We are a start-up testing a new way to fly: a craft on ducted fans that slides and turns while its body stays level. We need a flying test craft, a quadrotor with four electric ducted fans, in our pilot's hands this season.

1. One craft a year. Aim for €3,500 in parts and outside work, besides the fans and batteries that we hold, with nothing spent on tooling.
2. Use our four fans. Rotor 120 mm, bore 8 mm; duct 126 mm outside (130 mm at the lip), 104 mm long. Two opposite flanges, 3 mm thick, each have two 3.4 mm holes 16 mm apart, 68 mm from the fan's axis. The motor goes in a 47 mm bore, on four M4 screws on a 30 mm circle. Each gives 39 N at 28,000 rpm for 0.8 N m. All four turn the same way.
3. Use our two batteries: 37 V, 5 Ah, 200 A, 300 x 48 x 50 mm, 1.35 kg each.
4. Ready to fly, at most 1,000 x 700 x 200 mm and 11 kg.
5. Full power lifts at least 1.4 times its own weight. One charge gives at least 2.5 minutes of hover.
6. With the body level and the heading held, it pushes forward, back, left or right with at least 15% of its weight.
7. It stands and slides on a smooth hall floor. Only its feet touch; all else stays 12 mm clear, whatever the fans are doing.
8. Each battery's power to motors and electronics can be cut by hand from the front.
9. Batteries change without tools. A fan comes out without taking the frame apart.
10. We will change the fan spacing between tests. That may take hand tools and stock cut to length, but no newly designed parts.
11. It can be balanced front to back without ballast.

**Design reasoning**

## What four fans can lift

The fans give 4 × 39 = 156 N. At the 11 kg limit the craft weighs 108 N, so full thrust is only 1.44 times its weight. Little thrust can be lost to steering, and the frame must be light. My mass budget is 8.2 kg. In a full-power climb a craft that light feels 156 / 80.4 = 1.9 g, which is the load case for everything that hangs on the frame.

All rotors turn one way, so their reaction adds up. Something must cancel it all the time, up to 0.8 N m per fan at full thrust.

## Sliding without leaning

| Choice | Options | Verdict |
|---|---|---|
| Side force | Fixed fans, lean the body | Fails need 6, and leaves the torque uncancelled |
| | Vanes under each duct | They need height below ducts that already hang low |
| | Tilt each whole fan | Chosen |
| Tilt axes | All parallel to one side | Pushes along one line only |
| | On the diagonals, 45° to the rails | Chosen: pushes both ways and turns |
| Frame | One carbon plate | Every new spacing needs a new plate |
| | Milled aluminium clamps on tubes | Machining dozens of clamps breaks the cost aim |
| | Printed clamps on tubes | Chosen |
| Tilt drive | Servo straight on the axis | 0.9 N m, with most of its travel unused |
| | Link, 2 to 1 | Chosen: 1.8 N m before friction |

Each fan tilts ±20°. The fans stand 331 mm and 177 mm from the centre lines, so a tangential push has a lever of (331 + 177) / √2 = 359 mm. Cancelling the reaction takes 0.8 / (39 × 0.359) = 0.057 of the thrust, a steady 3.3° of tilt.

For a slide, two fans go to 20° and two to -13.2°. The side force is (0.342 + 0.228) / 2 × 0.707 = 0.20 of the thrust, or about 21% of the lift.

The axes also rise 6° outward, so that the thrust lines draw together above the craft. That costs 0.5% of the lift.

## A frame that can be re-spaced

Carbon tubes of 6 x 4 mm run at two levels, 88 mm apart: four long rails of 838 mm and four end rails of 524 mm. Two diagonal tubes keep the lower level square. Every joint between tubes is a clamp, so a new spacing needs only tubes and leads cut to length.

The upper long rails carry the batteries. With a pack slid 60 mm back, the rear rail takes about 17 N at 1.9 g, fittings included, 110 mm from the nearest cage clamp. Taken as hinged there, 17 × 110 / 17 mm³ gives 110 MPa, far below the 1,000 MPa or so that pultruded carbon bears in bending.

## A cage round each fan

Each fan sits in a cage of two plywood rings and four walls, held to the rails by eight clamps. Two split columns between the rings carry the tilt bearings. All four cages are alike.

Each bearing is a 12.6 mm printed journal in a 12.7 mm reamed seat, on silicone grease. Half the thrust is 20 N across it. The steering rod, with its servo stalled at the end of the tilt, pulls with about 100 N at 110 mm from the fan's centre, and loads the inner bearing, at 83 mm, with 100 × 193 / 166 = 116 N. Together that is about 120 N on a 7.9 mm length: 120 / (12.6 × 7.9) = 1.2 MPa. Stalled at its own limit, the servo pulls about twice as hard, which makes 2.4 MPa. ABS yields near 40 MPa, so the seat won't crush, but its wear isn't shown: a bench run under load must tell before release whether it needs bushes. For slow swings ball bearings would only add cost. A carbon core glued into each journal takes the load across the printed layers.

## Tilting a spinning rotor

The rotor's gyroscopic pull sets the tilt torque. I estimate the spinning inertia at 0.18 × 0.018² + 0.055 × 0.03² = 1.1 × 10⁻⁴ kg m². At 28,000 rpm (2,930 rad/s) that gives up to 0.32 N m for each rad/s at which the body rolls or pitches.

A standard 0.9 N m servo with a 12.5 mm arm drives a 25 mm horn. I count on 1.35 N m after friction, enough for about 4 rad/s. The servo's 60° in 0.17 s becomes about 175°/s at the fan when it is upright, and less toward the ends of its tilt.

There are no stops. The servo's whole travel tilts the fan by 26°, where the duct clears the cage's walls by only about 0.8 mm as drawn. Tolerances can use that up, so each fan must be swung that far before release, and the walls cut back where it rubs.

## Two batteries, two circuits

A motor of 880 rpm/V gives 0.0109 N m per ampere, so 0.8 N m takes about 74 A. Each motor gets a 100 A controller. Each battery feeds the two fans on its side through a 200 A key isolator on the front, with a 200 A fuse in the bridge between its halves. A momentary button charges the controllers' capacitors through 10 ohms before the key is turned, and is held until it has been.

Phase leads pass the duct wall close to the tilt axis, where they move least. Main leads run outside the battery straps with slack for the packs' travel. Signal leads are taped under the diagonal tubes. The control board's plugs are keyed and latched, and each kind fits only its own socket.

## Made by printer, laser and lathe

For one craft, no process may need a mould or die.

| Pieces | Material | Process and what it asks |
|---|---|---|
| Rails, diagonals, battery rails | Carbon fibre | Bought tube, cut |
| Clamps, joiners, legs, saddles | ABS | Filament printed; tube bores get pointed roofs where they lie flat, and the main clamps and the glides' holes are reamed |
| Bearing columns, pivots | ABS | Printed; seats reamed in pairs, journals turned |
| Rings, doublers, walls, deck | Plywood 3.2 mm | Laser; tabs and slots locate the walls |
| Controller plates, switch panels | Plywood 6.4 mm | Laser outline; small holes drilled |
| Shaft adapters, cone nuts | Aluminium 6061-T6 | Turned; the adapter's flats milled |
| Glides | Acetal | Turned; each stem is pressed into its leg |
| Control board | FR4 | Circuit board |
| Motors, servos, controllers, isolators | Various | Bought |

## Building it, and getting a fan out again

1. On the bench, fit motor, rotor and pivots to each housing, and balance what spins.
2. Glue the walls into the lower ring, lower the fan in, close the bearings and screw the upper ring down dry.
3. Join the diagonals and lower rails, then slide on the left cages, upper rails, battery rails and right cages.
4. Add the end rails, close the clamps, and fit legs, glides, panels, deck and batteries.

The upper ring is never glued to the walls. With the steering rod unscrewed, the phase leads unplugged and the controller plate, this ring and the upper bearing halves off, the fan lifts out and the rails stay put. Two straps and four plugs free a battery.

## Check against the brief

| Need | Verdict |
|---|---|
| Cost | Not costed. Printed clamps, laser-cut plywood, plain bearings and standard servos serve it, but parts and outside work must be priced against €3,500 before ordering |
| Our fans and batteries | Met: drawn to the brief's sizes, and full thrust takes about 155 A of each pack's 200 A |
| Size | Met: 868 x 630 x 181 mm, over keys and controllers, of 1,000 x 700 x 200 mm |
| 11 kg | To be weighed: budget 8.2 kg, but my estimate with screws and leads is about 9.6 kg |
| Lift 1.4 times weight | To be tested: 155 / 94 = 1.65 at 9.6 kg |
| 2.5 minutes of hover | To be tested: at an estimated 68 A a side, 80% of 5 Ah lasts 3.5 minutes |
| Side push 15% | To be tested: 21% worked out |
| 12 mm floor clearance | Met: with new glides, 19 mm under the duct's rim at 20° of tilt and 15.5 mm at the servo's own limit. Worn to their last 1 mm, they still leave 13.5 mm there |
| Hand cut-off | Met: one key a side, ahead of controllers and regulators |
| Battery and fan change | Met: straps and plugs open by hand, and a fan comes out with every rail still clamped |
| Re-spacing | Met with cut tubes and leads, within the limits below; I still have to ask the buyer which spacings are wanted |
| Balance | To be tested: the mass lies about 15 mm forward with the packs in the middle; sliding both back 50 mm should correct it |

Trade-offs, some still open:

- By my estimate the craft is 1.4 kg over my own mass budget, which eats into hover time. The parts must be weighed, and the heaviest lightened.
- A blown main fuse stops both fans on one side, and the craft falls. Joined circuits would let one short stop all four, so it flies only inside a closed net that stops it at top speed, with the pilot and everyone else outside, farther off than the net can stretch. Without that net it doesn't fly. Whether the buyer has one isn't known yet, and its strength and stretch must be worked out for the craft's top speed.
- The battery rails can't move nearer to the fans: at the end of the servo's travel its link passes an estimated 1.4 mm from the strap.
- The frame can grow only about 25 mm wider unless it also grows longer, because the diagonals' joiners then meet the cage clamps.
- The feet wear as they slide. Bare printed tips would leave 12.5 mm at the servo's limit, and 0.5 mm of wear would use up the margin. So each leg stands on a 3 mm acetal glide, which gives 12.5 + 3 = 15.5 mm when new. It is pulled out with pliers and replaced when 1 mm is left.

design.py (build123d, millimetres) builds the pieces and their assembly, and ends with product, the parts list, where each made piece names the folder of its shop programs. Its other words: bodies: what moves as one, the first standing still; joins: how the copies of a body hold; joints: a tree, each at 0 in the pose drawn; loops: pins that close a linkage; cables: drawn only; order: each copy with the way it comes from, and how far; show: about six seconds of the product at work; yearly: how many are made in a year; spec: the ratings, loads, sizes and flows of such a product; drives: what moves each axis; balances: it walks, flies, swims or balances. Part 1 of 3:

FILE: design.py
"""Ducted fan quadrotor: four tilting fans in plywood cages, on a frame of carbon tubes and printed clamps."""

import math
from collections import defaultdict

from build123d import *


# ---------------------------------------------------------------- frame
RAIL_D, RAIL_BORE = 6, 4  # pultruded carbon tube 6 x 4, its bore
LONG_RAIL, END_RAIL, BRACE = 838, 524, 740
RAIL_X, RAIL_Y = 424, 270
LOW_Z, HIGH_Z = 48, 136
MID_Z, LEVEL = (LOW_Z + HIGH_Z) / 2, (HIGH_Z - LOW_Z) / 2
BRACE_ANGLE, BRACE_HIGH, BRACE_LOW = 45, 11, 3  # the two tubes' heights over the lower rails; the batteries slide over both

# ---------------------------------------------------------------- printed clamps
SLIT, LEAD_IN = 0.8, 0.5
ROOF = 52  # degrees from upright of a lying bore's pointed roof
CLEAR_D, PILOT_D, SINK_D = 3.4, 2.5, 6.7  # holes for 3 mm screws: clearance, thread-forming, countersink
SEAT_DRILL = RAIL_D - 0.2  # goes before the reamer in a tube's seat
PINCH_OFF = 5.5  # from a tube's axis to its pinch screws
CLAMP_FRONT, CLAMP_BACK = 10, 8
CLAMP_W, CLAMP_JAW, CLAMP_PITCH = 32, 6, 13
LUG_W, LUG_H, LUG_BOLT, LUG_SEAT = 16, 18, 10, 2.5
LEG_ARM, LEG_W, LEG_CORNER, LEG_BLOCK, LEG_CAP, LEG_GAP = 26, 20, 12, 9, 7, 0.6
LEG_SCREWS = [(19, -6.2), (19, 6.2), (-6.2, 19), (6.2, 19)]
LEG_CONE, LEG_TIP = 23, 12
LEG_HOLLOW, LEG_STOP = (6, 28), 4
GLIDE_T, GLIDE_STEM = 3, (LEG_HOLLOW[0] + 0.04, 10)  # a press fit in the leg's hollow, which is reamed there
LEG_FOOT = (LEG_CORNER - LEG_W / 2, LEG_CORNER - LEG_W / 2, GLIDE_T - LOW_Z)  # the middle of the leg's tip, on its glide
JOINER_X, JOINER_Z, JOINER_SCREWS = (-2, 38), (-9, 8), (4, 32)
BLOCK_END, BLOCK_SIDES, BLOCK_H, BLOCK_SCREWS = 44, (-17, 9), 18, (15, 36)
BLOCK_FLOOR = RAIL_Y * math.sqrt(2) - BRACE / 2 - 1  # the low joiner's bore is blind, and ends just behind its tube
TEE_W, TEE_Z, TEE_PITCH = 38, (-8, 7), 27
TEE_LIP = 1.5  # stops the battery rail's end
SOCKET_W, SOCKET_END, SOCKET_Z, SIGHT_D, SIGHT_Y = 16, 26, (-18, -1), 2.5, 18
SOCKET_LUG, SOCKET_SCREW = (12, 4), 20  # under the socket, for its pinch screw
COUPLER_W, COUPLER_Z = 36, (-4, 19)
COUPLER_PINCH, COUPLER_FIX, COUPLER_UNDER = [(-12, 6), (12, 6)], [(-12, -6), (12, -6)], [(6, -13), (6, 13)]

# ---------------------------------------------------------------- cage
PLY, THICK_PLY, SLOT_PLAY = 3.2, 6.4, 0.2
POD_INSET = 93  # from a pod's centre to both of its rails
POD_X, POD_Y = RAIL_X - POD_INSET, RAIL_Y - POD_INSET
RING_D, RING_FLATS, RING_BORE = 183, 172, 146
WALL_R, WALL_W, WALL_WAIST, WALL_H, WALL_FOOT, WALL_HOLE = 81, 72, 61, 90, 15, 38
TAB_W, TAB_PITCH = 12.5, 26
CLAMP_SPAN = 56
SERVO_NOTCH = (22, -22, 38)  # its edge from the wall's middle, its bottom and top
PLATE_X, PLATE_W = (-168, -75), 55

# ---------------------------------------------------------------- tilt axis
LEAN = 6  # inward, so that the thrust lines draw together above the craft
TILT = 20  # to either side
TRUNNION_X, TRUNNION_W = (74, 87), 36
TRUNNION_R, TRUNNION_PITCH, TRUNNION_SPLIT = 81, 13, 8.7  # its two parts meet level with the middle of the bearing
SPIGOT_D, SPIGOT_H, SPIGOT_TAPER = 7, 1.5, 0.6  # two cones locate one part on the other
STUB_D, STUB_PLAY, STUB_ROOT, STUB_END, THRUST_PLAY = 12.7, 0.1, 79, 90, 0.15
JOURNAL_D = STUB_D - STUB_PLAY  # turned; it runs in a reamed seat, on silicone grease
FORK_START, FORK_D, FORK_W = 63.5, 26, 13
CORE_START, GLUE_GAP = 74, 0.1
HORN_FACE, HORN_T, HORN_R = 107, 4, 25
SERVO_L, SERVO_W, SERVO_UNDER, SERVO_OVER, SERVO_SHAFT, SERVO_TAB = 40, 20, 27, 9, 10, 2.5  # standard size servo
SERVO_HOLES = [(SERVO_L / 2 - SERVO_SHAFT + x, y) for x in (-24, 24) for y in (-5, 5)]  # standard servo, 48 x 10
SERVO_AT, ARM_R, ARM_T = (-94, -28.5, 33), 12.5, 3  # 2 to 1 with the horn
BRACKET_T, BRACKET_W, BRACKET_Z, BRACKET_EAR, BRACKET_SCREWS = 5, 27, (-17, 42.5), 28, [(-7, 21), (-7, 32)]
BALL_D, BALL_FOOT, BALL_TOP, LINK_L, PUSHROD, PUSHROD_D = 4.8, 3, 2.5, 12.5, 18, 2.2  # 2-56 ball link
LINK_SPAN = math.hypot(SERVO_AT[1], SERVO_AT[2] - ARM_R - HORN_R)  # arm and horn are parallel when the fan is upright

# ---------------------------------------------------------------- fan
FAN_D, TIP_GAP, BLADES, BLADE_CAMBER = 120, 0.75, 4, 2
DUCT_D, LIP_D, DUCT_Z = 126, 130.4, (-54, 50)
FLANGE_R, FLANGE_T, FLANGE_HOLE, FLANGE_PITCH = 72, 3, 68, 16
POT_D, POT_BORE, POT_END, MOUNT_Z, VANES = 52, 47, -44, (7, 11), 5
LEAD_ANGLE, LEAD_Z, LEAD_PITCH, LEAD_SLOT = 160, 3.5, 4.5, 16  # where the phase leads leave
GROMMET_HOLE, GROMMET_LIP = (18, 8), 1.2
MOTOR_D, MOTOR_L, MOTOR_PCD, SHAFT_D, SHAFT_L = 44, 57, 30, 8, 24  # 600 class outrunner, its shaft too stiff to whirl under the fan
BEARING_TUBE, BELL_HUB = 18, 14  # inside the motor
SHAFT_FLAT, SHAFT_NOTCH = 3, 4.5  # two notches for the set screws, which stop short of the shaft's end
ADAPTER_Z, ADAPTER_D, ADAPTER_L, ADAPTER_SCREW = 12, 18, 24, 9
DRIVE_FLATS, DRIVE_H = 14, 5
STUD_D, STUD_PITCH, STUD_L, STUD_THREAD = 8, 1.25, 27, 13  # M8
HUB_D, HUB_Z = 50, (16, 53)
NUT_D, NUT_COLLAR, NUT_L, NUT_TIP, NUT_THREAD, NUT_DRILL, TOMMY_D, TOMMY_Z = 16, 5, 26, 7, 12, 14.5, 2.5, 20
TAIL_WALL, TAIL_SLEEVE, TAIL_L, TAIL_TIP, TAIL_VENTS = 1, 8, 20, 40, 6  # it ends 26 over the floor
# A blade's sections: radius, leading edge (y, z), trailing edge (y, z), thickness
BLADE_ROWS = [(6, (4, 51), (-10, 18), 4), (18, (10, 48.5), (-15, 20), 3.6), (32, (15.5, 45), (-18, 22.5), 3),
              (46, (18.5, 42.5), (-19, 25), 2.4), (62, (19.5, 40), (-19, 27), 1.8)]

# ---------------------------------------------------------------- power
ESC_L, ESC_W, ESC_H, ESC_FINS, ESC_AT, ESC_TIED_AT = 58, 55, 22, 11, -89, -103
ESC_HOLES = [(x, y) for x in (-4, 4 - ESC_L) for y in (-23, 23)]
PLATE_HOLES = [(ESC_AT + x, y) for x, y in ESC_HOLES]
ESC_TIES, ESC_INPUT = (-12, -46), (22, 9)
ESC_PHASES, PHASE_X = [(13, 4), (0, 11.5), (-13, 19)], 4  # the three terminals (y, z), and their leads off the end face
PHASE_PLUG, PHASE_PLUG_Y = (6.8, 20), 16  # 5.5 mm bullet connector in its sleeve
CAN_D, CAN_L, CAN_PITCH, CAN_RIM = 12.5, 22, 13, 1.5
SPACER_D, SPACER_L, BOARD_T = 6, 12, 1.6
TIE_W, TIE_T = 4.5, 1.2
REGULATOR, REGULATOR_AT = (43, 20, 10), -143
REGULATOR_FUSE_AT = (-ESC_L - 1, 32, 2)  # beside the controller's plus tab
BATTERY, BATTERY_X, BATTERY_CORNER = (48, 300, 50), 193, 4
SLEEVE_EYE, SLEEVE_EYE_Z, EXIT_X = (26, 30, 1), -30, 16.5  # the shrink sleeve's opening in each end, and the leads beside it
HANGER_W, HANGER_L, HANGER_DROP = 8, 555, 10  # square carbon tube 8 x 8
SADDLE_L, SADDLE_T, SADDLE_DROP = 40, 4, 10
SADDLE_RIB, SADDLE_TOP = 18, 3
COLLAR_X, COLLAR_Y, COLLAR_TOP, COLLAR_SCREW = (-9, 12), (22, 30), 9, (8, 26)  # the saddle's clamp behind the strap
STRAP_Y, STRAP_W, STRAP_T = 120, 34, 1.5
BUCKLE, BUCKLE_BAR = (15, 42, 3), 3.8
PANEL_X, PANEL_W, PANEL_BOLT, PANEL_PITCH = 140, 67, 8.5, 27
PANEL_CLAMP_T, PANEL_CLAMP_Z = 7.6, (-6.5, 12.5)
PANEL_T, PANEL_HEEL, PANEL_RELIEF = THICK_PLY, 1.8, 0.2
ISOLATOR_D, ISOLATOR_T, ISOLATOR_BOLTS, ISOLATOR_HOLE, NECK_D, NECK_L, KEY_D = 62, 6, 42, 5.5, 22, 41, 11
ISOLATOR_BODY, ISOLATOR_BACK, TERMINAL_PITCH, TERMINAL_SEAT, TERMINAL_L = (44, 31), 30, 24, 6, 18  # M8 studs
PALM_W, PALM_T, BARREL_D, BARREL_X = 15, 2, 10, (14, 28)  # tubular lug 10 mm2 for M8 in its sleeve
KEY_PIN, KEY_PIN_Z = (3, 16), 24  # the bayonet pin that keeps the key in
BOOT_X, BOOT_D, BUSH_D = 46.5, 22, 12
EAR_X, EAR_H, CHARGE_X, CHARGE_PITCH, CHARGE_POLE, CHARGE_SOCKET = 46, 38, -38.5, 17, 3, (8, 13, 14)
BALANCE_PLUG, BALANCE_PITCH = (15, 5.7, 7.7), 2.5  # JST XH, six ways
BALANCE_WAYS = {(-1, -1): [(-178, 92), (-174, -184, 92), (-160, -209, 101), (-143, -211, 103)],  # from the battery's end (x, z) to the plug
                (1, -1): [(178, 92), (176, -190, 97), (188, -199, 115), (204, -199, 117)],
                (-1, 1): [(-179, 79), (-179, 160, 79), (-176, 172, 79), (-167, 172, 79)],
                (1, 1): [(178, 79), (178, 160, 79), (181, 172, 79), (188, 172, 79)]}
RESISTOR, RESISTOR_AT, RESISTOR_LEADS = (9, 22, 9), (27, -20), 14
MAIN_D, POWER_D, PHASE_D, THIN_D, CORE_D = 6.3, 5, 4, 2, 1.1  # silicone wire of 8, 10, 12 and 20 AWG, and servo wire
MAIN_PLUG, MAIN_FUSE, SMALL_FUSE = (10, 32), (14, 50, 12), (6, 18)
FUSE_X, FUSE_Z = BATTERY_X + (HANGER_W + MAIN_FUSE[0]) / 2, HIGH_Z - HANGER_DROP + (MAIN_FUSE[2] - HANGER_W) / 2  # beside the battery rail
FUSE_TIES = 24
HARNESS_Z, BRIDGE_X, FEED_X, MINUS_X, THIN_X = 55, 228, 234.5, 237, 238.5  # the leads' lanes, outside the straps and clear of the cells
BRIDGE_PLUG_Y, BRIDGE_PLUG_Z, MINUS_PLUG_Y, FEED_PLUG_X = 66, 107, 58, 40
MID_FUSE_AT, MINUS_FUSE_AT, PLUS_FUSE_X = (240, -70, 103), (250, 46, HARNESS_Z - 1.5), -12  # in the charging leads
TAPE_W, TAPE_T, TAPE_AT = 12, 0.3, (60, 190)  # from the middle of the brace

# ---------------------------------------------------------------- controls
BOARD, BOARD_CORNER = (82, 108), 2
BOARD_HOLES = [(x, y) for x in (-37, 37) for y in (-48, 48)]
DECK_Z = LOW_Z + COUPLER_Z[1]
BOARD_Z = DECK_Z + PLY + SPACER_L
BREADBOARD, BREADBOARD_AT, PAD = (49, 38, 9), (-10, -25), (44, 34, 9)
IMU, IMU_AT = (36, 20), (-14, -27)
MODULE, MODULE_AT, MODULE_ROWS, MODULE_UP, PIN_PITCH = (44, 18), (-9, 26), 15.24, 11, 2.54
WAYS = {"throttle": 2, "servo": 3, "supply": 5, "receiver": 6}  # JST XA under the board: keyed and latched, and each kind fits only its own
XA_PITCH, XA_DEPTH, XA_H, XA_WALL, XA_FLOOR, XA_MATED = 2.5, (-3.2, 1.6), 7.6, 0.8, 2, 9.8
XA_KEY, XA_LATCH, XA_CATCH, XA_BARB, XA_PLAY = 1.2, 3, 4.2, 0.5, 0.1
HEADER_X = 35
HEADER_Y = {(-1, "throttle"): -29, (-1, "servo"): -16, (1, "supply"): 0, (1, "servo"): 16, (1, "throttle"): 29}  # front (-1) and back pods
DECK_WAIST, DECK_BAYS, RADIO_BAY = 50, 76, (32, 12)  # the deck is cut away under the plugs, for two fingers
BUZZER_AT, BUZZER_HOLE = (18, -32), 5  # under the board
IMU_SOCKET, SPARE_SOCKET = (-14, 4), (27, -15)
RECEIVER, RECEIVER_Y, RADIO_Y = (36, 20, 11), 35, 49.5

# Each pod: its corner, the way its diagonal points, the fan's tilt and the rotor's turn as it stands
PODS = {"front left": (-1, -1, 225, 7, 21), "back left": (-1, 1, 135, -15, 47),
        "front right": (1, -1, 315, -1, 61), "back right": (1, 1, 45, -2, 53)}

X, Y, Z = Vector(1, 0, 0), Vector(0, 1, 0), Vector(0, 0, 1)
STANDING = (Align.CENTER, Align.CENTER, Align.MIN)
HANGING = (Align.CENTER, Align.CENTER, Align.MAX)
LEANED = Rot(0, -LEAN, 0)  # from a pod's frame (x outward on its diagonal) to its tilt axis


# ================================================================ features
def block(x, y, z, mode=Mode.ADD):
    """A box between the limits x, y and z."""
    with Locations([(x[0], y[0], z[0])]):
        return Box(x[1] - x[0], y[1] - y[0], z[1] - z[0], align=Align.MIN, mode=mode)


def post(d, at, way, length, mode=Mode.ADD):
    with Locations(Plane(origin=at, z_dir=way)):
        Cylinder(d / 2, length, align=STANDING, mode=mode)


def mouth(d, at, way, width=LEAD_IN):
    """A 45 degree lead-in or countersink on a hole."""
    with Locations(Plane(origin=at, z_dir=way)):
        Cone(d / 2 + width, d / 2, width, align=STANDING, mode=Mode.SUBTRACT)


def hole(d, at, way, depth):
    post(d, at, way, depth, Mode.SUBTRACT)


def tube_bore(at, way, length, through=True):
    """The seat of a 6 mm tube, as it stands when the clamp is drawn shut."""
    hole(RAIL_D, at, way, length)
    mouth(RAIL_D, at, way)
    if through:
        mouth(RAIL_D, Vector(at) + way * length, -way)


def bore_roof(at, way, length, up):
    """The point of a teardrop, on the side of a tube's seat that is printed last."""
    radius, slope = RAIL_D / 2, math.radians(ROOF)
    with BuildSketch(Plane(origin=at, x_dir=up, z_dir=way)) as roof:
        x, y = radius * math.sin(slope), radius * math.cos(slope)
        Polygon((x, -y), (radius / math.sin(slope), 0), (x, y), align=None)
    extrude(roof.sketch, amount=length, mode=Mode.SUBTRACT)


def pinch_hole(at, way, jaw, depth):
    """Clearance through the jaw, and a pilot for the thread-forming screw beyond it."""
    hole(CLEAR_D, at, way, jaw)
    hole(PILOT_D, at, way, depth)


def rail_grip(x, top, screws, depth):
    """Bore along X, slit to the front, and pinch holes from the face at z = top."""
    tube_bore((x[0], 0, 0), X, x[1] - x[0])
    bore_roof((x[0], 0, 0), X, x[1] - x[0], Y)
    block(x, (-CLAMP_FRONT, 0), (-SLIT / 2, SLIT / 2), Mode.SUBTRACT)
    for at in screws:
        pinch_hole((at, -PINCH_OFF, top), Z * -math.copysign(1, top), abs(top), depth)


def both(size):
    return -size / 2, size / 2


# ================================================================ frame
def carbon_tube(length):
    with BuildPart() as tube:
        with BuildSketch():
            Circle(RAIL_D / 2)
            Circle(RAIL_BORE / 2, mode=Mode.SUBTRACT)
        extrude(amount=length / 2, both=True)
        chamfer(tube.edges().filter_by(GeomType.CIRCLE).group_by(SortBy.RADIUS)[-1], 0.3)
    return tube.part


def make_long_rail():
    return carbon_tube(LONG_RAIL)


def make_end_rail():
    return carbon_tube(END_RAIL)


def make_brace_tube():
    return carbon_tube(BRACE)


def make_battery_rail():
    with BuildPart() as rail:
        with BuildSketch(Plane.XZ):
            RectangleRounded(HANGER_W, HANGER_W, 0.5)
            Rectangle(HANGER_W - 2, HANGER_W - 2, mode=Mode.SUBTRACT)
        extrude(amount=HANGER_L / 2, both=True)
    return rail.part


def make_cage_clamp():
    """Pinches a rail (along X); its lug lies on a cage ring and is bolted to the wall."""
    back, ledge = POD_INSET - WALL_R - PLY / 2, LEVEL - WALL_H / 2
    with BuildPart() as clamp:
        with BuildSketch(Plane.XZ.offset(-back)) as face:
            Polygon((-CLAMP_W / 2, -CLAMP_JAW), (CLAMP_W / 2, -CLAMP_JAW), (CLAMP_W / 2, 2), (LUG_W / 2, LUG_H),
                    (-LUG_W / 2, LUG_H), (-CLAMP_W / 2, 2), align=None)
            fillet(face.vertices().filter_by(lambda v: abs(v.Y) > 3), 2)
        extrude(amount=back + CLAMP_FRONT)
        block(both(CLAMP_W), (POD_INSET - RING_FLATS / 2 - 0.3, back), (-CLAMP_JAW, ledge), Mode.SUBTRACT)
        rail_grip(both(CLAMP_W), -CLAMP_JAW, both(CLAMP_PITCH), 16)
        hole(CLEAR_D, (0, -CLAMP_FRONT, LUG_BOLT), Y, back + CLAMP_FRONT)
        hole(SINK_D, (0, -CLAMP_FRONT, LUG_BOLT), Y, CLAMP_FRONT + LUG_SEAT)
        mouth(CLEAR_D, (0, LUG_SEAT, LUG_BOLT), Y, (SINK_D - CLEAR_D) / 2)
    return clamp.part


def leg_outline():
    with BuildSketch() as outline:
        side = LEG_W / 2
        Polygon((-side, -side), (LEG_ARM, -side), (LEG_ARM, side), (side, side), (side, LEG_ARM), (-side, LEG_ARM), align=None)
        fillet(outline.vertices().sort_by(Axis((0, 0, 0), (1, 1, 0)))[0], LEG_CORNER)
        fillet(outline.vertices().filter_by(lambda v: max(v.X, v.Y) > side - 1), 1.5)
    return outline.sketch


def leg_grooves():
    for way in (X, Y):
        tube_bore(way * LEG_ARM, -way, LEG_ARM - LEG_STOP, through=False)


def make_leg():
    """The lower half of a corner joiner, with a hollow cone that takes a glide in its tip."""
    with BuildPart() as leg:
        extrude(leg_outline(), amount=-LEG_BLOCK)
        split(bisect_by=Plane.XY.offset(-LEG_GAP / 2), keep=Keep.BOTTOM)
        with Locations(LEG_FOOT):
            Cone(LEG_TIP / 2, LEG_CONE / 2, -LEG_FOOT[2] - LEG_BLOCK, align=STANDING)
        hole(LEG_HOLLOW[0], LEG_FOOT, Z, LEG_HOLLOW[1])
        mouth(LEG_HOLLOW[0], LEG_FOOT, Z)
        leg_grooves()
        for way in (X, Y):
            bore_roof(way * LEG_ARM, -way, LEG_ARM - LEG_STOP, -Z)
        for x, y in LEG_SCREWS:
            hole(PILOT_D, (x, y, 0), -Z, LEG_BLOCK)
    return leg.part


def make_glide():
    """The craft stands, and slides in its floor trials, on its rounded head; z = 0 is the leg's tip."""
    with BuildPart() as glide:
        post(LEG_TIP, (0, 0, 0), -Z, GLIDE_T)
        fillet(glide.edges().sort_by(Axis.Z)[0], 1)
        post(GLIDE_STEM[0], (0, 0, 0), Z, GLIDE_STEM[1])
        chamfer(glide.edges().sort_by(Axis.Z)[-1], LEAD_IN)
    return glide.part


def make_leg_cap():
    with BuildPart() as cap:
        extrude(leg_outline(), amount=LEG_CAP)
        split(bisect_by=Plane.XY.offset(LEG_GAP / 2), keep=Keep.TOP)
        chamfer(cap.edges().group_by(Axis.Z)[-1], 0.4)
        leg_grooves()
        for x, y in LEG_SCREWS:
            hole(CLEAR_D, (x, y, 0), Z, LEG_CAP)
    return cap.part


def on_brace(along, across, z, hand=1):
    """A point of a joiner, measured along and across its brace from where that crosses the rail."""
    point = Vector(along, across, z).rotate(Axis.Z, BRACE_ANGLE)
    return Vector(hand * point.X, point.Y, z)


def brace_joiner(rise, hand, outline, bore_from, screws):
    """A rail clamp with a second clamp for a brace tube, which lies rise over the rail."""
    x, way, top = sorted(hand * v for v in JOINER_X), on_brace(1, 0, 0, hand), rise + BLOCK_H / 2
    with BuildPart() as joiner:
        block(x, (-CLAMP_FRONT, CLAMP_BACK), JOINER_Z)
        with BuildSketch(Plane.XY.offset(top)):
            Polygon(*[(hand * x, y) for x, y, _ in outline[::hand]], align=None)
        extrude(amount=-BLOCK_H)
        with BuildSketch(Plane.XY.offset(top - BLOCK_H)):  # a gusset between the two clamps
            Polygon(*[(hand * (JOINER_X[1] + x), CLAMP_BACK + y) for x, y in [(-7, 0), (0, 0), (0, 7)][::hand]], align=None)
        extrude(amount=JOINER_Z[1] - top + BLOCK_H)
        tube_bore(on_brace(BLOCK_END, 0, rise, hand), -way, BLOCK_END - bore_from, through=False)
        with BuildSketch(Plane.XY.offset(rise)):
            slit = [(bore_from, 0), (BLOCK_END, 0), (BLOCK_END, BLOCK_SIDES[1]), (bore_from, BLOCK_SIDES[1])]
            Polygon(*[tuple(on_brace(*corner, 0, hand))[:2] for corner in slit[::hand]], align=None)
        extrude(amount=SLIT / 2, both=True, mode=Mode.SUBTRACT)
        for along in screws:
            pinch_hole(on_brace(along, PINCH_OFF, top, hand), -Z, BLOCK_H / 2, BLOCK_H)
        rail_grip(x, JOINER_Z[1], [hand * v for v in JOINER_SCREWS], JOINER_Z[1] - JOINER_Z[0])
        if rise < BLOCK_H / 2:  # the low block's step over the rail clamp slopes, so that it prints
            with BuildSketch(Plane.YZ):
                Polygon((0, JOINER_Z[1]), (CLAMP_BACK, JOINER_Z[1]), (CLAMP_BACK + top - JOINER_Z[1], top), (0, top), align=None)
            extrude(amount=BLOCK_END, both=True, mode=Mode.SUBTRACT)
            with Locations(Plane(origin=on_brace(bore_from, 0, rise, hand), z_dir=-way)):  # its blind bore ends in the drill's point
                Cone(SEAT_DRILL / 2, 0, drill_point(SEAT_DRILL), align=STANDING, mode=Mode.SUBTRACT)
    return joiner.part


def make_high_brace_joiner():
    near, far = BLOCK_SIDES
    start = -near - CLAMP_FRONT / math.sin(math.radians(BRACE_ANGLE)) + 0.5  # the block's corner stands just behind the front face
    outline = [on_brace(along, across, 0) for along, across in ((start, near), (BLOCK_END, near), (BLOCK_END, far), (start, far))]
    return brace_joiner(BRACE_HIGH, 1, outline, start, BLOCK_SCREWS)


def make_low_brace_joiner():
    near, far = BLOCK_SIDES
    outline = [Vector(JOINER_X[0], CLAMP_BACK), *(on_brace(along, across, 0) for along, across in
                                                  ((8 - near, near), (BLOCK_END, near), (BLOCK_END, far), (7, far)))]
    return brace_joiner(BRACE_LOW, -1, outline, BLOCK_FLOOR, BLOCK_SCREWS[1:])


def make_battery_tee():
    """Pinches an upper rail, and the square battery rail under it; a lip at the front stops that rail's end."""
    floor, (lug_l, lug_h), under = -HANGER_DROP - HANGER_W / 2, SOCKET_LUG, SOCKET_Z[0]
    with BuildPart() as tee:
        block(both(TEE_W), (-CLAMP_FRONT, CLAMP_BACK), TEE_Z)
        block(both(SOCKET_W), (-CLAMP_FRONT, SOCKET_END), SOCKET_Z)
        fillet(tee.edges().filter_by(Axis.Y).group_by(Axis.Z)[-1], 1.5)
        with BuildSketch(Plane.YZ):
            Polygon((SOCKET_END, under), (SOCKET_END - lug_l - lug_h, under), (SOCKET_END - lug_l, under - lug_h), (SOCKET_END, under - lug_h), align=None)
        extrude(amount=SOCKET_W / 2, both=True)
        block(both(HANGER_W + SLOT_PLAY), (TEE_LIP - CLAMP_FRONT, SOCKET_END), (floor, floor + HANGER_W + SLOT_PLAY), Mode.SUBTRACT)  # a push fit as printed
        block(both(HANGER_W - 2), (-CLAMP_FRONT, 0), (floor + 1, floor + HANGER_W - 1), Mode.SUBTRACT)
        chamfer(tee.faces().sort_by(Axis.Y)[-1].inner_wires()[0].edges(), LEAD_IN)
        block(both(SLIT), (-CLAMP_FRONT, SOCKET_END), (under - lug_h, floor + 1), Mode.SUBTRACT)
        pinch_hole((SOCKET_W / 2, SOCKET_SCREW, under), -X, SOCKET_W / 2, SOCKET_W)
        rail_grip(both(TEE_W), TEE_Z[1], both(TEE_PITCH), TEE_Z[1] - TEE_Z[0])
        hole(SIGHT_D, (0, SIGHT_Y, SOCKET_Z[1]), -Z, HANGER_DROP)
    return tee.part


def make_centre_coupler():
    """Holds the high brace tube (along X) and the low one (along Y) apart, and carries the deck."""
    low, top = COUPLER_Z
    with BuildPart() as coupler:
        block(both(COUPLER_W), both(COUPLER_W), COUPLER_Z)
        chamfer(coupler.edges().filter_by(Axis.Z), 2)
        tube_bore((-COUPLER_W / 2, 0, BRACE_HIGH), X, COUPLER_W)
        tube_bore((0, -COUPLER_W / 2, BRACE_LOW), Y, COUPLER_W)
        bore_roof((0, -COUPLER_W / 2, BRACE_LOW), Y, COUPLER_W, X)
        block(both(COUPLER_W), (0, COUPLER_W / 2), (BRACE_HIGH - SLIT / 2, BRACE_HIGH + SLIT / 2), Mode.SUBTRACT)
        block((0, COUPLER_W / 2), both(COUPLER_W), (BRACE_LOW - SLIT / 2, BRACE_LOW + SLIT / 2), Mode.SUBTRACT)
        for x, y in COUPLER_PINCH:
            pinch_hole((x, y, top), -Z, top - BRACE_HIGH, top - BRACE_LOW)
        for x, y in COUPLER_FIX:
            hole(PILOT_D, (x, y, top), -Z, 10.5)
        for x, y in COUPLER_UNDER:
            pinch_hole((x, y, low), Z, BRACE_LOW - low, 15)
    return coupler.part


# ================================================================ cage
def trunnion_screws(end):
    """The three screws at the outer (1) or inner (-1) end of a pod's diagonal."""
    return [(end * TRUNNION_R, k * TRUNNION_PITCH) for k in (-1, 0, 1)]


def ring_outline():
    """A cage ring, with the pod's diagonal along X."""
    with BuildSketch() as ring:
        Circle(RING_D / 2)
        Rectangle(RING_FLATS, RING_FLATS, rotation=45, mode=Mode.INTERSECT)
        Circle(RING_BORE / 2, mode=Mode.SUBTRACT)
        with PolarLocations(WALL_R, 4, start_angle=45), GridLocations(0, TAB_PITCH, 1, 3):
            Rectangle(PLY + SLOT_PLAY, TAB_W + SLOT_PLAY, mode=Mode.SUBTRACT)
        with Locations(trunnion_screws(1) + trunnion_screws(-1)):
            Circle(CLEAR_D / 2, mode=Mode.SUBTRACT)
    return ring.sketch


def make_cage_ring():
    with BuildPart() as ring:
        extrude(ring_outline(), amount=PLY)
    return ring.part


def make_corner_doubler():
    with BuildPart() as doubler:
        extrude(ring_outline(), amount=PLY)
        with BuildSketch():
            Polygon((0, 0), (RING_D, -RING_D), (RING_D, RING_D), align=None)
        extrude(amount=PLY, mode=Mode.INTERSECT)
        for x, y in trunnion_screws(1):
            mouth(CLEAR_D, (x, y, PLY), -Z, (SINK_D - CLEAR_D) / 2)
    return doubler.part


def wall_outline(waisted_sides):
    """A tabbed wall, with holes for cage clamps beside each waist."""
    shoulder = WALL_H / 2 - WALL_FOOT
    with BuildSketch() as wall:
        Rectangle(WALL_W, WALL_H)
        with GridLocations(TAB_PITCH, WALL_H + PLY, 3, 2):
            Rectangle(TAB_W, PLY)
        for side in waisted_sides:
            with BuildLine():
                waist = ThreePointArc((side * WALL_W / 2, -shoulder), (side * WALL_WAIST / 2, 0), (side * WALL_W / 2, shoulder))
                Line(waist @ 1, waist @ 0)
            make_face(mode=Mode.SUBTRACT)
            with Locations([(side * CLAMP_SPAN / 2, y) for y in both(2 * (LEVEL - LUG_BOLT))]):
                Circle(CLEAR_D / 2, mode=Mode.SUBTRACT)
    return wall.sketch


def make_cage_wall():
    with BuildPart() as wall:
        extrude(wall_outline((-1, 1)), amount=PLY)
        hole(WALL_HOLE, (0, 0, 0), Z, PLY)
    return wall.part


def make_servo_wall():
    edge, bottom, top = SERVO_NOTCH
    with BuildPart() as wall:
        extrude(wall_outline((1,)), amount=PLY)
        with BuildSketch(), Locations((-edge, bottom)):
            RectangleRounded(WALL_W, top - bottom, 1.5, align=(Align.MAX, Align.MIN))
        extrude(amount=PLY, mode=Mode.SUBTRACT)
    return wall.part


def make_controller_plate():
    with BuildPart() as plate:
        block(PLATE_X, both(PLATE_W), (0, THICK_PLY))
        fillet(plate.edges().filter_by(Axis.Z), 1.5)
        for x, y in trunnion_screws(-1) + PLATE_HOLES:
            hole(CLEAR_D, (x, y, 0), Z, THICK_PLY)
        for x, y in trunnion_screws(-1):
            mouth(CLEAR_D, (x, y, THICK_PLY), -Z, (SINK_D - CLEAR_D) / 2)
    return plate.part


# ================================================================ tilt axis
def trunnion(keep):
    """A column between the rings, split through its sloping bearing, with a conical thrust seat toward the fan."""
    radius, seat = STUB_D / 2, STUB_ROOT + THRUST_PLAY
    with BuildPart() as column:
        block(TRUNNION_X, both(TRUNNION_W), both(WALL_H))
        fillet(column.edges().filter_by(Axis.Z), 3)
        with BuildSketch(Plane(LEANED)):
            Polygon((seat - 10, 0), (TRUNNION_X[1] + 5, 0), (TRUNNION_X[1] + 5, radius + 5), (TRUNNION_X[1], radius),
                    (seat, radius), (seat - 10, radius + 10), align=None)
        revolve(axis=Axis((0, 0, 0), Plane(LEANED).x_dir), mode=Mode.SUBTRACT)
        with BuildSketch(Plane.YZ), Locations((0, TRUNNION_SPLIT)):  # lead-ins along the parting
            Polygon((radius + LEAD_IN, 0), (0, radius - 2), (-radius - LEAD_IN, 0), (0, 2 - radius), align=None)
        extrude(amount=HORN_FACE, mode=Mode.SUBTRACT)
        split(bisect_by=Plane.XY.offset(TRUNNION_SPLIT), keep=keep)
    return column.part


def spigots(height, mode):
    """A cone round each of the two screws that close a trunnion."""
    with Locations([(x, y, TRUNNION_SPLIT) for x, y in trunnion_screws(1) if y]):
        Cone(SPIGOT_D / 2, SPIGOT_D / 2 - SPIGOT_TAPER * height, height, align=STANDING, mode=mode)


def make_long_trunnion():
    """The lower part at the outer corner; turned over, the upper part at the inner corner."""
    with BuildPart() as part:
        add(trunnion(Keep.BOTTOM))
        spigots(SPIGOT_H, Mode.ADD)
        for x, y in trunnion_screws(1):
            hole(PILOT_D, (x, y, -WALL_H / 2), Z, 13)
            if y:
                hole(PILOT_D, (x, y, TRUNNION_SPLIT + SPIGOT_H), -Z, 21)
        for y, z in BRACKET_SCREWS:
            hole(PILOT_D, (TRUNNION_X[1], y, -z), -X, 11)
    return part.part


def make_short_trunnion():
    with BuildPart() as part:
        add(trunnion(Keep.TOP))
        spigots(SPIGOT_H + LEAD_IN, Mode.SUBTRACT)
        for x, y in trunnion_screws(1):
            hole(*((CLEAR_D, (x, y, WALL_H / 2), -Z, WALL_H) if y else (PILOT_D, (x, y, WALL_H / 2), -Z, 16)))
    return part.part


def pivot(end, horn):
    """A fork on the fan's flange, with a conical shoulder and a stub along X that is bored for its carbon core."""
    shoulder = STUB_ROOT - (FORK_D - JOURNAL_D) / 2
    with BuildPart() as part:
        with BuildSketch():
            Polygon((FORK_START, 0), (end, 0), (end, JOURNAL_D / 2 - LEAD_IN), (end - LEAD_IN, JOURNAL_D / 2),
                    (STUB_ROOT, JOURNAL_D / 2), (shoulder, FORK_D / 2), (FORK_START, FORK_D / 2), align=None)
        revolve(axis=Axis.X)
        block((FORK_START, end), both(FORK_W), both(FORK_D + 2), Mode.INTERSECT)
        with BuildSketch():
            gap = (FLANGE_T + SLOT_PLAY) / 2
            Polygon((FORK_START, -gap - LEAD_IN), (FORK_START + LEAD_IN, -gap), (FLANGE_R, -gap), (FLANGE_R, gap),
                    (FORK_START + LEAD_IN, gap), (FORK_START, gap + LEAD_IN), align=None)
        extrude(amount=FORK_D, both=True, mode=Mode.SUBTRACT)
        for z in both(FLANGE_PITCH):
            hole(CLEAR_D, (FLANGE_HOLE, -FORK_W / 2, z), Y, FORK_W)
        if horn:
            with BuildSketch(Plane.YZ.offset(end)):
                Circle(STUB_D / 2 + 1)
                Polygon((-7, 0), (7, 0), (3.8, HORN_R), (-3.8, HORN_R), align=None)
                with Locations((0, HORN_R)):
                    Circle(4)
                    Circle(1.1, mode=Mode.SUBTRACT)
            extrude(amount=-HORN_T)
        hole(RAIL_D + 2 * GLUE_GAP, (end, 0, 0), -X, end - CORE_START)
        mouth(RAIL_D + 2 * GLUE_GAP, (end, 0, 0), -X)
    return part.part


def make_pivot():
    return pivot(STUB_END, horn=False)


def make_horn_pivot():
    return pivot(HORN_FACE, horn=True)


def make_short_core():
    return carbon_tube(STUB_END - CORE_START)


def make_long_core():
    return carbon_tube(HORN_FACE - CORE_START)


SERVO_SEAT = LEANED * Location(Plane(origin=SERVO_AT, x_dir=-Z, z_dir=-X))  # under the servo's tabs, on its shaft


def make_servo_bracket():
    """A wedge on the inner trunnion that sets the servo's shaft parallel to the tilt axis"""
    back, seat = -TRUNNION_X[1], Plane(SERVO_SEAT)
    with BuildPart() as bracket:
        block((back - 20, back), [SERVO_AT[1] + y for y in both(BRACKET_W)], BRACKET_Z)
        fillet(bracket.edges().filter_by(Axis.X), 2)
        split(bisect_by=seat, keep=Keep.BOTTOM)
        with BuildSketch(Plane.YZ.offset(back)), Locations((SERVO_AT[1], BRACKET_Z[1] - 1)):
            RectangleRounded(BRACKET_EAR, BRACKET_EAR, 2, align=(Align.MIN, Align.MAX))
        extrude(amount=-BRACKET_T)
        with BuildSketch(seat):
            with Locations((SERVO_L / 2 - SERVO_SHAFT, 0)):
                Rectangle(SERVO_L + 0.4, SERVO_W + 0.4)
            with Locations(SERVO_HOLES):
                Circle(0.9)
        extrude(amount=-20, mode=Mode.SUBTRACT)
        for y, z in BRACKET_SCREWS:
            hole(CLEAR_D, (back, y, z), -X, BRACKET_T)
    return bracket.part


def make_servo():
    x = (-SERVO_SHAFT, SERVO_L - SERVO_SHAFT)
    with BuildPart() as servo:
        block(x, both(SERVO_W), (-SERVO_UNDER, SERVO_OVER))
        fillet(servo.edges().filter_by(Axis.Z), 1.5)
        chamfer(servo.edges().group_by(Axis.Z)[0] + servo.edges().group_by(Axis.Z)[-1], 0.8)
        with BuildSketch():
            with Locations((sum(x) / 2, 0)):
                RectangleRounded(SERVO_L + 14.5, SERVO_W - 1, 1.5)
            with Locations(SERVO_HOLES):
                Circle(1.3, mode=Mode.SUBTRACT)
        extrude(amount=SERVO_TAB)
        post(13, (0, 0, SERVO_OVER), Z, 0.6)
        hole(6.1, (0, 0, 2), Z, SERVO_OVER)
    return servo.part


def make_servo_arm():
    """The servo's splined output with its metal arm and retaining screw."""
    face = HORN_FACE + SERVO_AT[0]
    with BuildPart() as arm:
        with BuildSketch(Plane.XY.offset(face)):
            Circle(4.5)
            Polygon((0, -4), (ARM_R, -2.5), (ARM_R, 2.5), (0, 4), align=None)
            with Locations((ARM_R, 0)):
                Circle(3)
                Circle(1, mode=Mode.SUBTRACT)
        extrude(amount=-ARM_T)
        post(6, (0, 0, 2.1), Z, face - 2.1)
        post(5, (0, 0, face), Z, 1)
    return arm.part


def make_link_ball():
    with BuildPart() as ball:
        Sphere(BALL_D / 2)
        post(3.2, (0, 0, -BALL_FOOT), Z, BALL_FOOT + BALL_TOP)
        hole(2.1, (0, 0, -BALL_FOOT), Z, BALL_FOOT + BALL_TOP)
    return ball.part


def make_link_socket():
    with BuildPart() as socket:
        Cylinder(3.7, 2.4)
        post(4.2, (3, 0, 0), X, LINK_L - 3)
        Sphere(BALL_D / 2 + 0.03, mode=Mode.SUBTRACT)
        hole(PUSHROD_D, (LINK_L, 0, 0), -X, 7.5)
    return socket.part


def make_pushrod():
    with BuildPart() as rod:
        Cylinder(PUSHROD_D / 2, PUSHROD, rotation=(0, 90, 0))
    return rod.part


# ================================================================ fan
def make_fan_housing():
    """Duct with its intake lip and two flanges; vanes carry the motor's pot and mounting face."""
    (low, top), inner, outer, lip = DUCT_Z, FAN_D / 2 + TIP_GAP, DUCT_D / 2, LIP_D / 2
    with BuildPart() as housing:
        with BuildSketch(Plane.XZ):
            with BuildLine():
                Polyline((inner, top - 8), (inner, low), (outer, low), (outer, top - 9))
                TangentArc((outer, top - 9), (lip, top - 2), tangent=(0, 1))
                ThreePointArc((lip, top - 2), (lip - 0.5, top - 0.3), (lip - 2, top - 0.7))
                TangentArc((inner, top - 8), (lip - 2, top - 0.7), tangent=(0, 1))
            make_face()
            Polygon((POT_BORE / 2, POT_END), (POT_D / 2, POT_END), (POT_D / 2, MOUNT_Z[1]), (ADAPTER_D / 2 + 1, MOUNT_Z[1]),
                    (ADAPTER_D / 2 + 1, MOUNT_Z[0]), (POT_BORE / 2, MOUNT_Z[0]), align=None)
        revolve(axis=Axis.Z)
        for k in range(VANES):
            with BuildSketch(Plane.YZ.rotated((0, 0, LEAD_ANGLE + (k + 0.5) * 360 / VANES)).offset(POT_BORE / 2 + 0.5)):
                with BuildLine():
                    ThreePointArc((-4, 8), (1, -10), (1, -30))
                    ThreePointArc((1, -30), (-1.5, -10), (-4, 8))
                make_face()
            extrude(amount=inner - POT_BORE / 2 + 0.5)
        for side in (-1, 1):
            with BuildSketch(Plane.XZ):
                corners = [(outer - 1, -38), (FLANGE_R, -14), (FLANGE_R, 14), (outer - 1, 38)]
                Polygon(*[(side * x, z) for x, z in corners[::side]], align=None)
                with Locations([(side * FLANGE_HOLE, z) for z in both(FLANGE_PITCH)]):
                    Circle(CLEAR_D / 2, mode=Mode.SUBTRACT)
            extrude(amount=FLANGE_T / 2, both=True)
        with BuildSketch(Plane.XY.offset(MOUNT_Z[0])):
            with PolarLocations(MOTOR_PCD / 2, 4):
                Circle(2.25)
            with PolarLocations(18, 4, start_angle=45):
                Circle(3.5)
        extrude(amount=MOUNT_Z[1] - MOUNT_Z[0], mode=Mode.SUBTRACT)
        with BuildSketch(Plane.YZ.rotated((0, 0, LEAD_ANGLE))), Locations((0, LEAD_Z + 3)):  # open to the pot's mouth: the motor goes in with its leads on
            RectangleRounded(LEAD_SLOT, MOTOR_L, 2, align=(Align.CENTER, Align.MAX))
        extrude(amount=POT_D / 2 + 1, mode=Mode.SUBTRACT)
        with BuildSketch(Plane.YZ.rotated((0, 0, LEAD_ANGLE)).offset(inner - 2)):
            SlotOverall(*GROMMET_HOLE, rotation=90)
        extrude(amount=6, mode=Mode.SUBTRACT)
    return housing.part


def make_grommet():
    """Lines the duct wall's slot (on +x), and grips the three phase leads"""
    (length, width), inner, outer = GROMMET_HOLE, FAN_D / 2 + TIP_GAP, DUCT_D / 2
    with BuildPart() as grommet:
        with BuildSketch(Plane.YZ.offset(inner - 3)):
            SlotOverall(length + 2 * GROMMET_LIP, width + 2 * GROMMET_LIP, rotation=90)
        extrude(amount=8)
        with BuildSketch():
            Circle(outer)
            Circle(inner, mode=Mode.SUBTRACT)
        extrude(amount=length, both=True, mode=Mode.SUBTRACT)
        with BuildSketch(Plane.YZ.offset(inner - 3)):
            SlotOverall(length, width, rotation=90)
        extrude(amount=8)
        with BuildSketch():
            Circle(outer + GROMMET_LIP)
            Circle(inner - GROMMET_LIP, mode=Mode.SUBTRACT)
        extrude(amount=length, both=True, mode=Mode.INTERSECT)
        with BuildSketch(Plane.YZ):
            SlotOverall(2 * LEAD_PITCH + PHASE_D, PHASE_D, rotation=90)
        extrude(amount=DUCT_D, mode=Mode.SUBTRACT)
    return grommet.part


def make_rotor():
    """Four blades on a hollow hub: a push fit on the adapter's plain shank centres it, and the flats drive it."""
    (low, top), seat = HUB_Z, ADAPTER_Z + ADAPTER_L
    with BuildPart() as blade:
        for radius, nose, tail, thick in BLADE_ROWS:
            nose, tail = Vector(*nose), Vector(*tail)
            middle, up = (nose + tail) / 2, (nose - tail).normalized().rotate(Axis.Z, 90)
            with BuildSketch(Plane.YZ.offset(radius)):
                with BuildLine():
                    ThreePointArc(nose + up * 0.3, middle + up * (BLADE_CAMBER + thick / 2), tail + up * 0.3)
                    Line(tail + up * 0.3, tail - up * 0.3)
                    ThreePointArc(tail - up * 0.3, middle + up * (BLADE_CAMBER - thick / 2), nose - up * 0.3)
                    Line(nose - up * 0.3, nose + up * 0.3)
                make_face()
        loft()
        post(FAN_D, (0, 0, 0), Z, top, Mode.INTERSECT)
    with BuildPart() as rotor:
        with BuildSketch(Plane.XZ):
            with BuildLine():
                Polyline((NUT_D / 2 + 1, top), (0, top), (0, low), (HUB_D / 2, low))
                ThreePointArc((HUB_D / 2, low), (20.5, 37), (NUT_D / 2 + 1, top))
            make_face()
        revolve(axis=Axis.Z)
        with PolarLocations(0, BLADES):
            add(blade.part)
        with Locations((0, 0, low)):
            Cone(HUB_D / 2 - 2, HUB_D / 2 - 5, seat - DRIVE_H - low + 0.5, align=STANDING, mode=Mode.SUBTRACT)
        with BuildSketch(Plane.XY.offset(seat)):
            Circle(ADAPTER_D / 2 + 0.2)
            Rectangle(2 * ADAPTER_D, DRIVE_FLATS + 0.1, mode=Mode.INTERSECT)
        extrude(amount=-DRIVE_H, mode=Mode.SUBTRACT)
        hole(STUD_D, (0, 0, low), Z, top - low)
        mouth(STUD_D, (0, 0, seat), Z)
    return rotor.part


def make_motor_stator():
    """Front plate, bearing tube and twelve wound teeth; z = 0 is the mounting face."""
    with BuildPart() as stator:
        post(MOTOR_D, (0, 0, 0), -Z, 7)
        chamfer(stator.edges().sort_by(Axis.Z)[-1], 0.8)
        post(BEARING_TUBE, (0, 0, 0), -Z, MOTOR_L - 7)
        with BuildSketch(Plane.XY.offset(-11)):
            Circle(18)
            with PolarLocations(16, 12):
                Rectangle(10, 2, mode=Mode.SUBTRACT)
        extrude(amount=-35)
        with BuildSketch():
            with PolarLocations(MOTOR_PCD / 2, 4):
                Circle(2)
            with PolarLocations(17, 4, start_angle=45):
                Circle(3)
        extrude(amount=-7, mode=Mode.SUBTRACT)
        hole(SHAFT_D + 0.06, (0, 0, 0), -Z, MOTOR_L)
    return stator.part


def make_motor_bell():
    """Magnet can, vented end and shaft with its two notches."""
    notch = [ADAPTER_Z + ADAPTER_SCREW - MOUNT_Z[0] + z for z in both(SHAFT_NOTCH)]
    with BuildPart() as bell:
        post(MOTOR_D, (0, 0, -MOTOR_L), Z, MOTOR_L - 7.6)
        chamfer(bell.edges().sort_by(Axis.Z)[0], 2)
        hole(37, (0, 0, 5 - MOTOR_L), Z, MOTOR_L)
        with BuildSketch(Plane.XY.offset(-MOTOR_L)), PolarLocations(12.5, 5):
            Circle(4)
        extrude(amount=5, mode=Mode.SUBTRACT)
        post(BELL_HUB, (0, 0, -MOTOR_L), Z, 6.9)
        post(SHAFT_D, (0, 0, -MOTOR_L), Z, MOTOR_L + SHAFT_L)
        chamfer(bell.edges().sort_by(Axis.Z)[-1], 0.8)
        for x in ((SHAFT_FLAT, SHAFT_D), (-SHAFT_D, -SHAFT_FLAT)):
            block(x, both(SHAFT_D), notch, Mode.SUBTRACT)
    return bell.part


def drill_point(d):
    """Length of a 118 degree drill's cone."""
    return d / 2 / math.tan(math.radians(59))


ADAPTER_FIT = SHAFT_D - 0.02  # reamed; warmed and pressed onto the motor's shaft, which so centres it
ADAPTER_DRILL, ADAPTER_DEPTH = SHAFT_D - 0.2, MOUNT_Z[0] + SHAFT_L - ADAPTER_Z  # the shaft's end stops on the flat floor
ADAPTER_BORE = ADAPTER_DEPTH - 0.5


def make_shaft_adapter():
    top, body, stud = ADAPTER_L + STUD_L, ADAPTER_D / 2, STUD_D / 2
    with BuildPart() as adapter:
        with BuildSketch(Plane.XZ) as section:
            Polygon((ADAPTER_FIT / 2 + LEAD_IN, 0), (body - LEAD_IN, 0), (body, LEAD_IN), (body, ADAPTER_L - LEAD_IN),
                    (body - LEAD_IN, ADAPTER_L), (stud, ADAPTER_L), (stud, top - 1), (stud - 1, top), (0, top),
                    (0, ADAPTER_DEPTH), (ADAPTER_DRILL / 2, ADAPTER_DEPTH), (ADAPTER_DRILL / 2, ADAPTER_BORE),
                    (ADAPTER_FIT / 2, ADAPTER_BORE), (ADAPTER_FIT / 2, LEAD_IN), align=None)
            fillet(section.vertices().sort_by_distance((stud, ADAPTER_L))[0], 0.4)
        revolve(axis=Axis.Z)
        for y in ((DRIVE_FLATS / 2, body), (-body, -DRIVE_FLATS / 2)):
            block(both(ADAPTER_D), y, (ADAPTER_L - DRIVE_H, ADAPTER_L), Mode.SUBTRACT)
        hole(4, (-body, 0, ADAPTER_SCREW), X, ADAPTER_D)  # M4, two set screws in the shaft's notches, opposite for balance
    return adapter.part


NUT_CORE, NUT_NOSE = 6.8, 2.5


def make_cone_nut():
    with BuildPart() as nut:
        with BuildSketch(Plane.XZ) as section:
            Polygon((STUD_D / 2 + 0.2, 0), (NUT_D / 2 - LEAD_IN, 0), (NUT_D / 2, LEAD_IN), (NUT_D / 2, NUT_COLLAR), (NUT_TIP / 2, NUT_L),
                    (0, NUT_L), (0, NUT_DRILL + drill_point(NUT_CORE)), (NUT_CORE / 2, NUT_DRILL), (NUT_CORE / 2, NUT_THREAD),
                    (STUD_D / 2, NUT_THREAD), (STUD_D / 2, 0.2), align=None)
            fillet(section.vertices().group_by(Axis.Y)[-1].sort_by(Axis.X)[-1], NUT_NOSE)
        revolve(axis=Axis.Z)
        hole(TOMMY_D, (0, -NUT_D / 2, TOMMY_Z), Y, NUT_D)
    return nut.part


def make_tail_cone():
    """A sleeve on the motor's pot, and a short vented boat tail round the motor's end; z = 0 is the pot's end"""
    inner = POT_D / 2 + GLUE_GAP
    outer, tip = inner + TAIL_WALL, TAIL_TIP / 2
    with BuildPart() as cone:
        with BuildSketch(Plane.XZ):
            with BuildLine():
                Polyline((outer, -2), (outer, TAIL_SLEEVE), (inner, TAIL_SLEEVE), (inner, GLUE_GAP), (inner - 0.6, -0.5), (inner, -2))
                TangentArc((outer, -2), (tip, -TAIL_L), tangent=(0, -1))
                TangentArc((inner, -2), (tip - 1.5 * TAIL_WALL, -TAIL_L), tangent=(0, -1))
                Line((tip, -TAIL_L), (tip - 1.5 * TAIL_WALL, -TAIL_L))
            make_face()
        revolve(axis=Axis.Z)
        for k in range(TAIL_VENTS // 2):
            with BuildSketch(Plane.YZ.rotated((0, 0, k * 360 / TAIL_VENTS))):
                Polygon((-3, -6), (-3, -11), (0, -16), (3, -11), (3, -6), align=None)
            extrude(amount=outer, both=True, mode=Mode.SUBTRACT)
    return cone.part


# ================================================================ power
def make_speed_controller():
    """Board, power stage and finned sink; x = 0 is the end with the phase terminals."""
    with BuildPart() as controller:
        block((-ESC_L, 0), both(ESC_W), (0, ESC_H))
        with BuildSketch(Plane.XY.offset(ESC_H)), Locations((-ESC_L / 2, 0)), GridLocations(0, ESC_W / ESC_FINS, 1, ESC_FINS - 1):
            Rectangle(ESC_L, 2.6)
        extrude(amount=-7, mode=Mode.SUBTRACT)
        with BuildSketch(Plane.XY.offset(BOARD_T)), Locations(ESC_HOLES):
            Rectangle(8, 9)
        extrude(amount=ESC_H, mode=Mode.SUBTRACT)
        for x, y in ESC_HOLES:
            hole(3.2, (x, y, 0), Z, BOARD_T)
        for y, z in ESC_PHASES:
            post(5, (0, y, z), X, PHASE_X + 2)
    return controller.part

def make_capacitor_bank():
    """The controller's three input capacitors on their bus strip, with a solder tab at each end."""
    with BuildPart() as bank:
        block((-ESC_L - 2, -ESC_L), both(2 * ESC_INPUT[0] + 6), (ESC_INPUT[1] - 3, ESC_INPUT[1] + 3))
        for k in (-1, 0, 1):
            post(CAN_D, (-ESC_L - 1, k * CAN_PITCH, ESC_INPUT[1] + 2), -X, CAN_L)
        fillet(bank.edges().group_by(Axis.X)[0], 1)
        for k in (-1, 0, 1):  # each can's end, inside its sleeve's rim
            hole(CAN_D - 2 * CAN_RIM, (-ESC_L - 1 - CAN_L, k * CAN_PITCH, ESC_INPUT[1] + 2), X, 0.4)
    return bank.part


def make_spacer():
    with BuildPart() as spacer:
        post(SPACER_D, (0, 0, 0), Z, SPACER_L)
        hole(3.2, (0, 0, 0), Z, SPACER_L)
    return spacer.part


def cable_tie(corners):
    """Drawn tight round these corners (y, z); its head lies at the first."""
    with BuildPart() as tie:
        with BuildSketch(Plane.YZ):
            inside = Polygon(*corners, align=None)
            offset(amount=TIE_T)
            add(inside, mode=Mode.SUBTRACT)
        extrude(amount=TIE_W / 2, both=True)
        y, z = corners[0]
        block(both(TIE_W + 2), (y - 6, y), (z + 0.2, z + 4.5))
    return tie.part


def make_controller_tie():
    return cable_tie([(ESC_W / 2, ESC_H), (-ESC_W / 2, ESC_H), (-PLATE_W / 2, -THICK_PLY), (PLATE_W / 2, -THICK_PLY)])


def make_regulator_tie():
    side, under = REGULATOR[1] / 2, -REGULATOR[2]
    return cable_tie([(PLATE_W / 2, THICK_PLY), (-PLATE_W / 2, THICK_PLY), (-PLATE_W / 2, 0), (-side, under), (side, under), (PLATE_W / 2, 0)])


def make_fuse_tie():
    """Round the battery rail, whose axis is the origin, and the main fuse beside it."""
    rail, (width, _, height) = HANGER_W / 2, MAIN_FUSE
    return cable_tie([(rail + width, height - rail), (rail, height - rail), (-rail, rail), (-rail, -rail), (rail + width, -rail)])


def brick(size, radius, align=STANDING):
    with BuildPart() as part:
        Box(*size, align=align)
        fillet(part.edges().filter_by(Axis.Z), radius)
    return part.part


def make_sleeve(size):
    """A round plug or fuse in a lead, from z = 0."""
    with BuildPart() as sleeve:
        post(size[0], (0, 0, 0), Z, size[1])
        chamfer(sleeve.edges().filter_by(GeomType.CIRCLE), LEAD_IN)
    return sleeve.part


def make_main_fuse():
    return brick(MAIN_FUSE, 3, Align.CENTER)


def make_lead_tape():
    """Round a brace tube (along X) and the three ribbons under it."""
    with BuildPart() as tape:
        with BuildSketch(Plane.YZ):
            for extra, mode in ((TAPE_T, Mode.ADD), (0, Mode.SUBTRACT)):
                Circle(RAIL_D / 2 + extra, mode=mode)
                Rectangle(RAIL_D + 2 * extra, RAIL_D / 2 + 3.5 * CORE_D + extra, align=(Align.CENTER, Align.MAX), mode=mode)
        extrude(amount=TAPE_W / 2, both=True)
    return tape.part


def make_regulator():
    return brick(REGULATOR, 2, HANGING)


def make_battery():
    """Two five-cell halves end to end in one sleeve; z = 0 is its top."""
    width, length, height = BATTERY
    with BuildPart() as battery:
        with Locations((0, -length / 4 - 0.25, 0), (0, length / 4 + 0.25, 0)):
            Box(width, length / 2 - 0.5, height, align=HANGING)
        fillet(battery.edges(), BATTERY_CORNER)
        block(both(width - 4), both(10), (2 - height, -2))
        for end in both(length):
            with BuildSketch(Plane.XZ.offset(end)), Locations((0, SLEEVE_EYE_Z)):
                RectangleRounded(*SLEEVE_EYE[:2], 8)
            extrude(amount=SLEEVE_EYE[2], both=True, mode=Mode.SUBTRACT)
    return battery.part


def make_balance_plug():
    """Its leads enter at z = 0; two ribs key it."""
    width, thick, length = BALANCE_PLUG
    with BuildPart() as plug:
        Box(width, thick - 1.6, length, align=STANDING)
        Box(width + 1.6, thick - 1.6, 1, align=STANDING)
        with Locations([(x, thick / 2 - 0.8, 0) for x in both(4 * BALANCE_PITCH)]):
            Box(1, 1.6, length - 1, align=STANDING)
        with BuildSketch(Plane.XY.offset(length)), GridLocations(BALANCE_PITCH, 0, 6, 1):
            Rectangle(1, 1)
        extrude(amount=-5, mode=Mode.SUBTRACT)
    return plug.part


def make_battery_saddle():
    """Lies between the battery and its rail, whose axis is the origin; a slit collar pinches the rail where the craft balances."""
    length, rail = (-SADDLE_L / 2, COLLAR_Y[1]), HANGER_W / 2
    with BuildPart() as saddle:
        block(both(BATTERY[0]), length, (-SADDLE_DROP, SADDLE_T - SADDLE_DROP))
        block(both(SADDLE_RIB), length, (-SADDLE_DROP, SADDLE_TOP))
        fillet(saddle.edges().filter_by(Axis.Y).group_by(Axis.Z)[1].filter_by(lambda e: abs(e.center().X) < SADDLE_RIB), 2)
        with BuildSketch(Plane.XZ.offset(-COLLAR_Y[1])), Locations((COLLAR_X[0], -SADDLE_DROP)):
            RectangleRounded(COLLAR_X[1] - COLLAR_X[0], COLLAR_TOP + SADDLE_DROP, 1, align=Align.MIN)
        extrude(amount=COLLAR_Y[1] - COLLAR_Y[0])
        block(both(HANGER_W + SLOT_PLAY), length, both(HANGER_W), Mode.SUBTRACT)  # as drawn shut
        chamfer(saddle.faces().sort_by(Axis.Y)[-1].inner_wires()[0].edges(), LEAD_IN)
        block((0, COLLAR_X[1]), COLLAR_Y, (rail - SLIT, rail), Mode.SUBTRACT)
        pinch_hole((*COLLAR_SCREW, COLLAR_TOP), -Z, COLLAR_TOP - rail, 16)
    return saddle.part


BUCKLE_Z = HANGER_W / 2 + STRAP_T


def make_strap():
    """Tight round the battery and its saddle, with an eye round each bar of the buckle."""
    side, low, shoulder = BATTERY[0] / 2, -SADDLE_DROP - BATTERY[2], SADDLE_T - SADDLE_DROP
    bar, rail = (BUCKLE[0] - BUCKLE_BAR) / 2, HANGER_W / 2
    with BuildPart() as strap:
        with BuildSketch(Plane.XZ) as band:
            Polygon((0, low - STRAP_T), (side + STRAP_T, low - STRAP_T), (side + STRAP_T, shoulder + 1), (bar + 2.5, BUCKLE_Z + 2),
                    (bar + 1.5, BUCKLE_Z), (side, shoulder), (side, low), (0, low), align=None)
            for extra in (STRAP_T, 0):
                fillet(band.vertices().sort_by_distance((side + extra, low - extra))[0], BATTERY_CORNER + extra)
            with Locations((bar, rail + STRAP_T + BUCKLE[2] / 2)):
                RectangleRounded(BUCKLE_BAR + 2 * STRAP_T, BUCKLE[2] + 2 * STRAP_T, 1)
                Rectangle(BUCKLE_BAR, BUCKLE[2], mode=Mode.SUBTRACT)
            mirror(about=Plane.YZ)
        extrude(amount=STRAP_W / 2, both=True)
    return strap.part


def make_buckle():
    with BuildPart() as buckle:
        with BuildSketch(Plane.XY.offset(BUCKLE_Z)):
            RectangleRounded(*BUCKLE[:2], 3)
            Rectangle(BUCKLE[0] - 2 * BUCKLE_BAR, BUCKLE[1] - 2 * BUCKLE_BAR, mode=Mode.SUBTRACT)
        extrude(amount=BUCKLE[2])
        with Locations([(0, y, BUCKLE_Z) for y in both(BUCKLE[1] - BUCKLE_BAR)]):
            Box(HANGER_W + 1, BUCKLE_BAR, STRAP_T, align=HANGING)
    return buckle.part


def panel_bolts():
    return [(k * PANEL_PITCH, side * (LEVEL - PANEL_BOLT)) for side in (-1, 1) for k in (-1, 0, 1)]
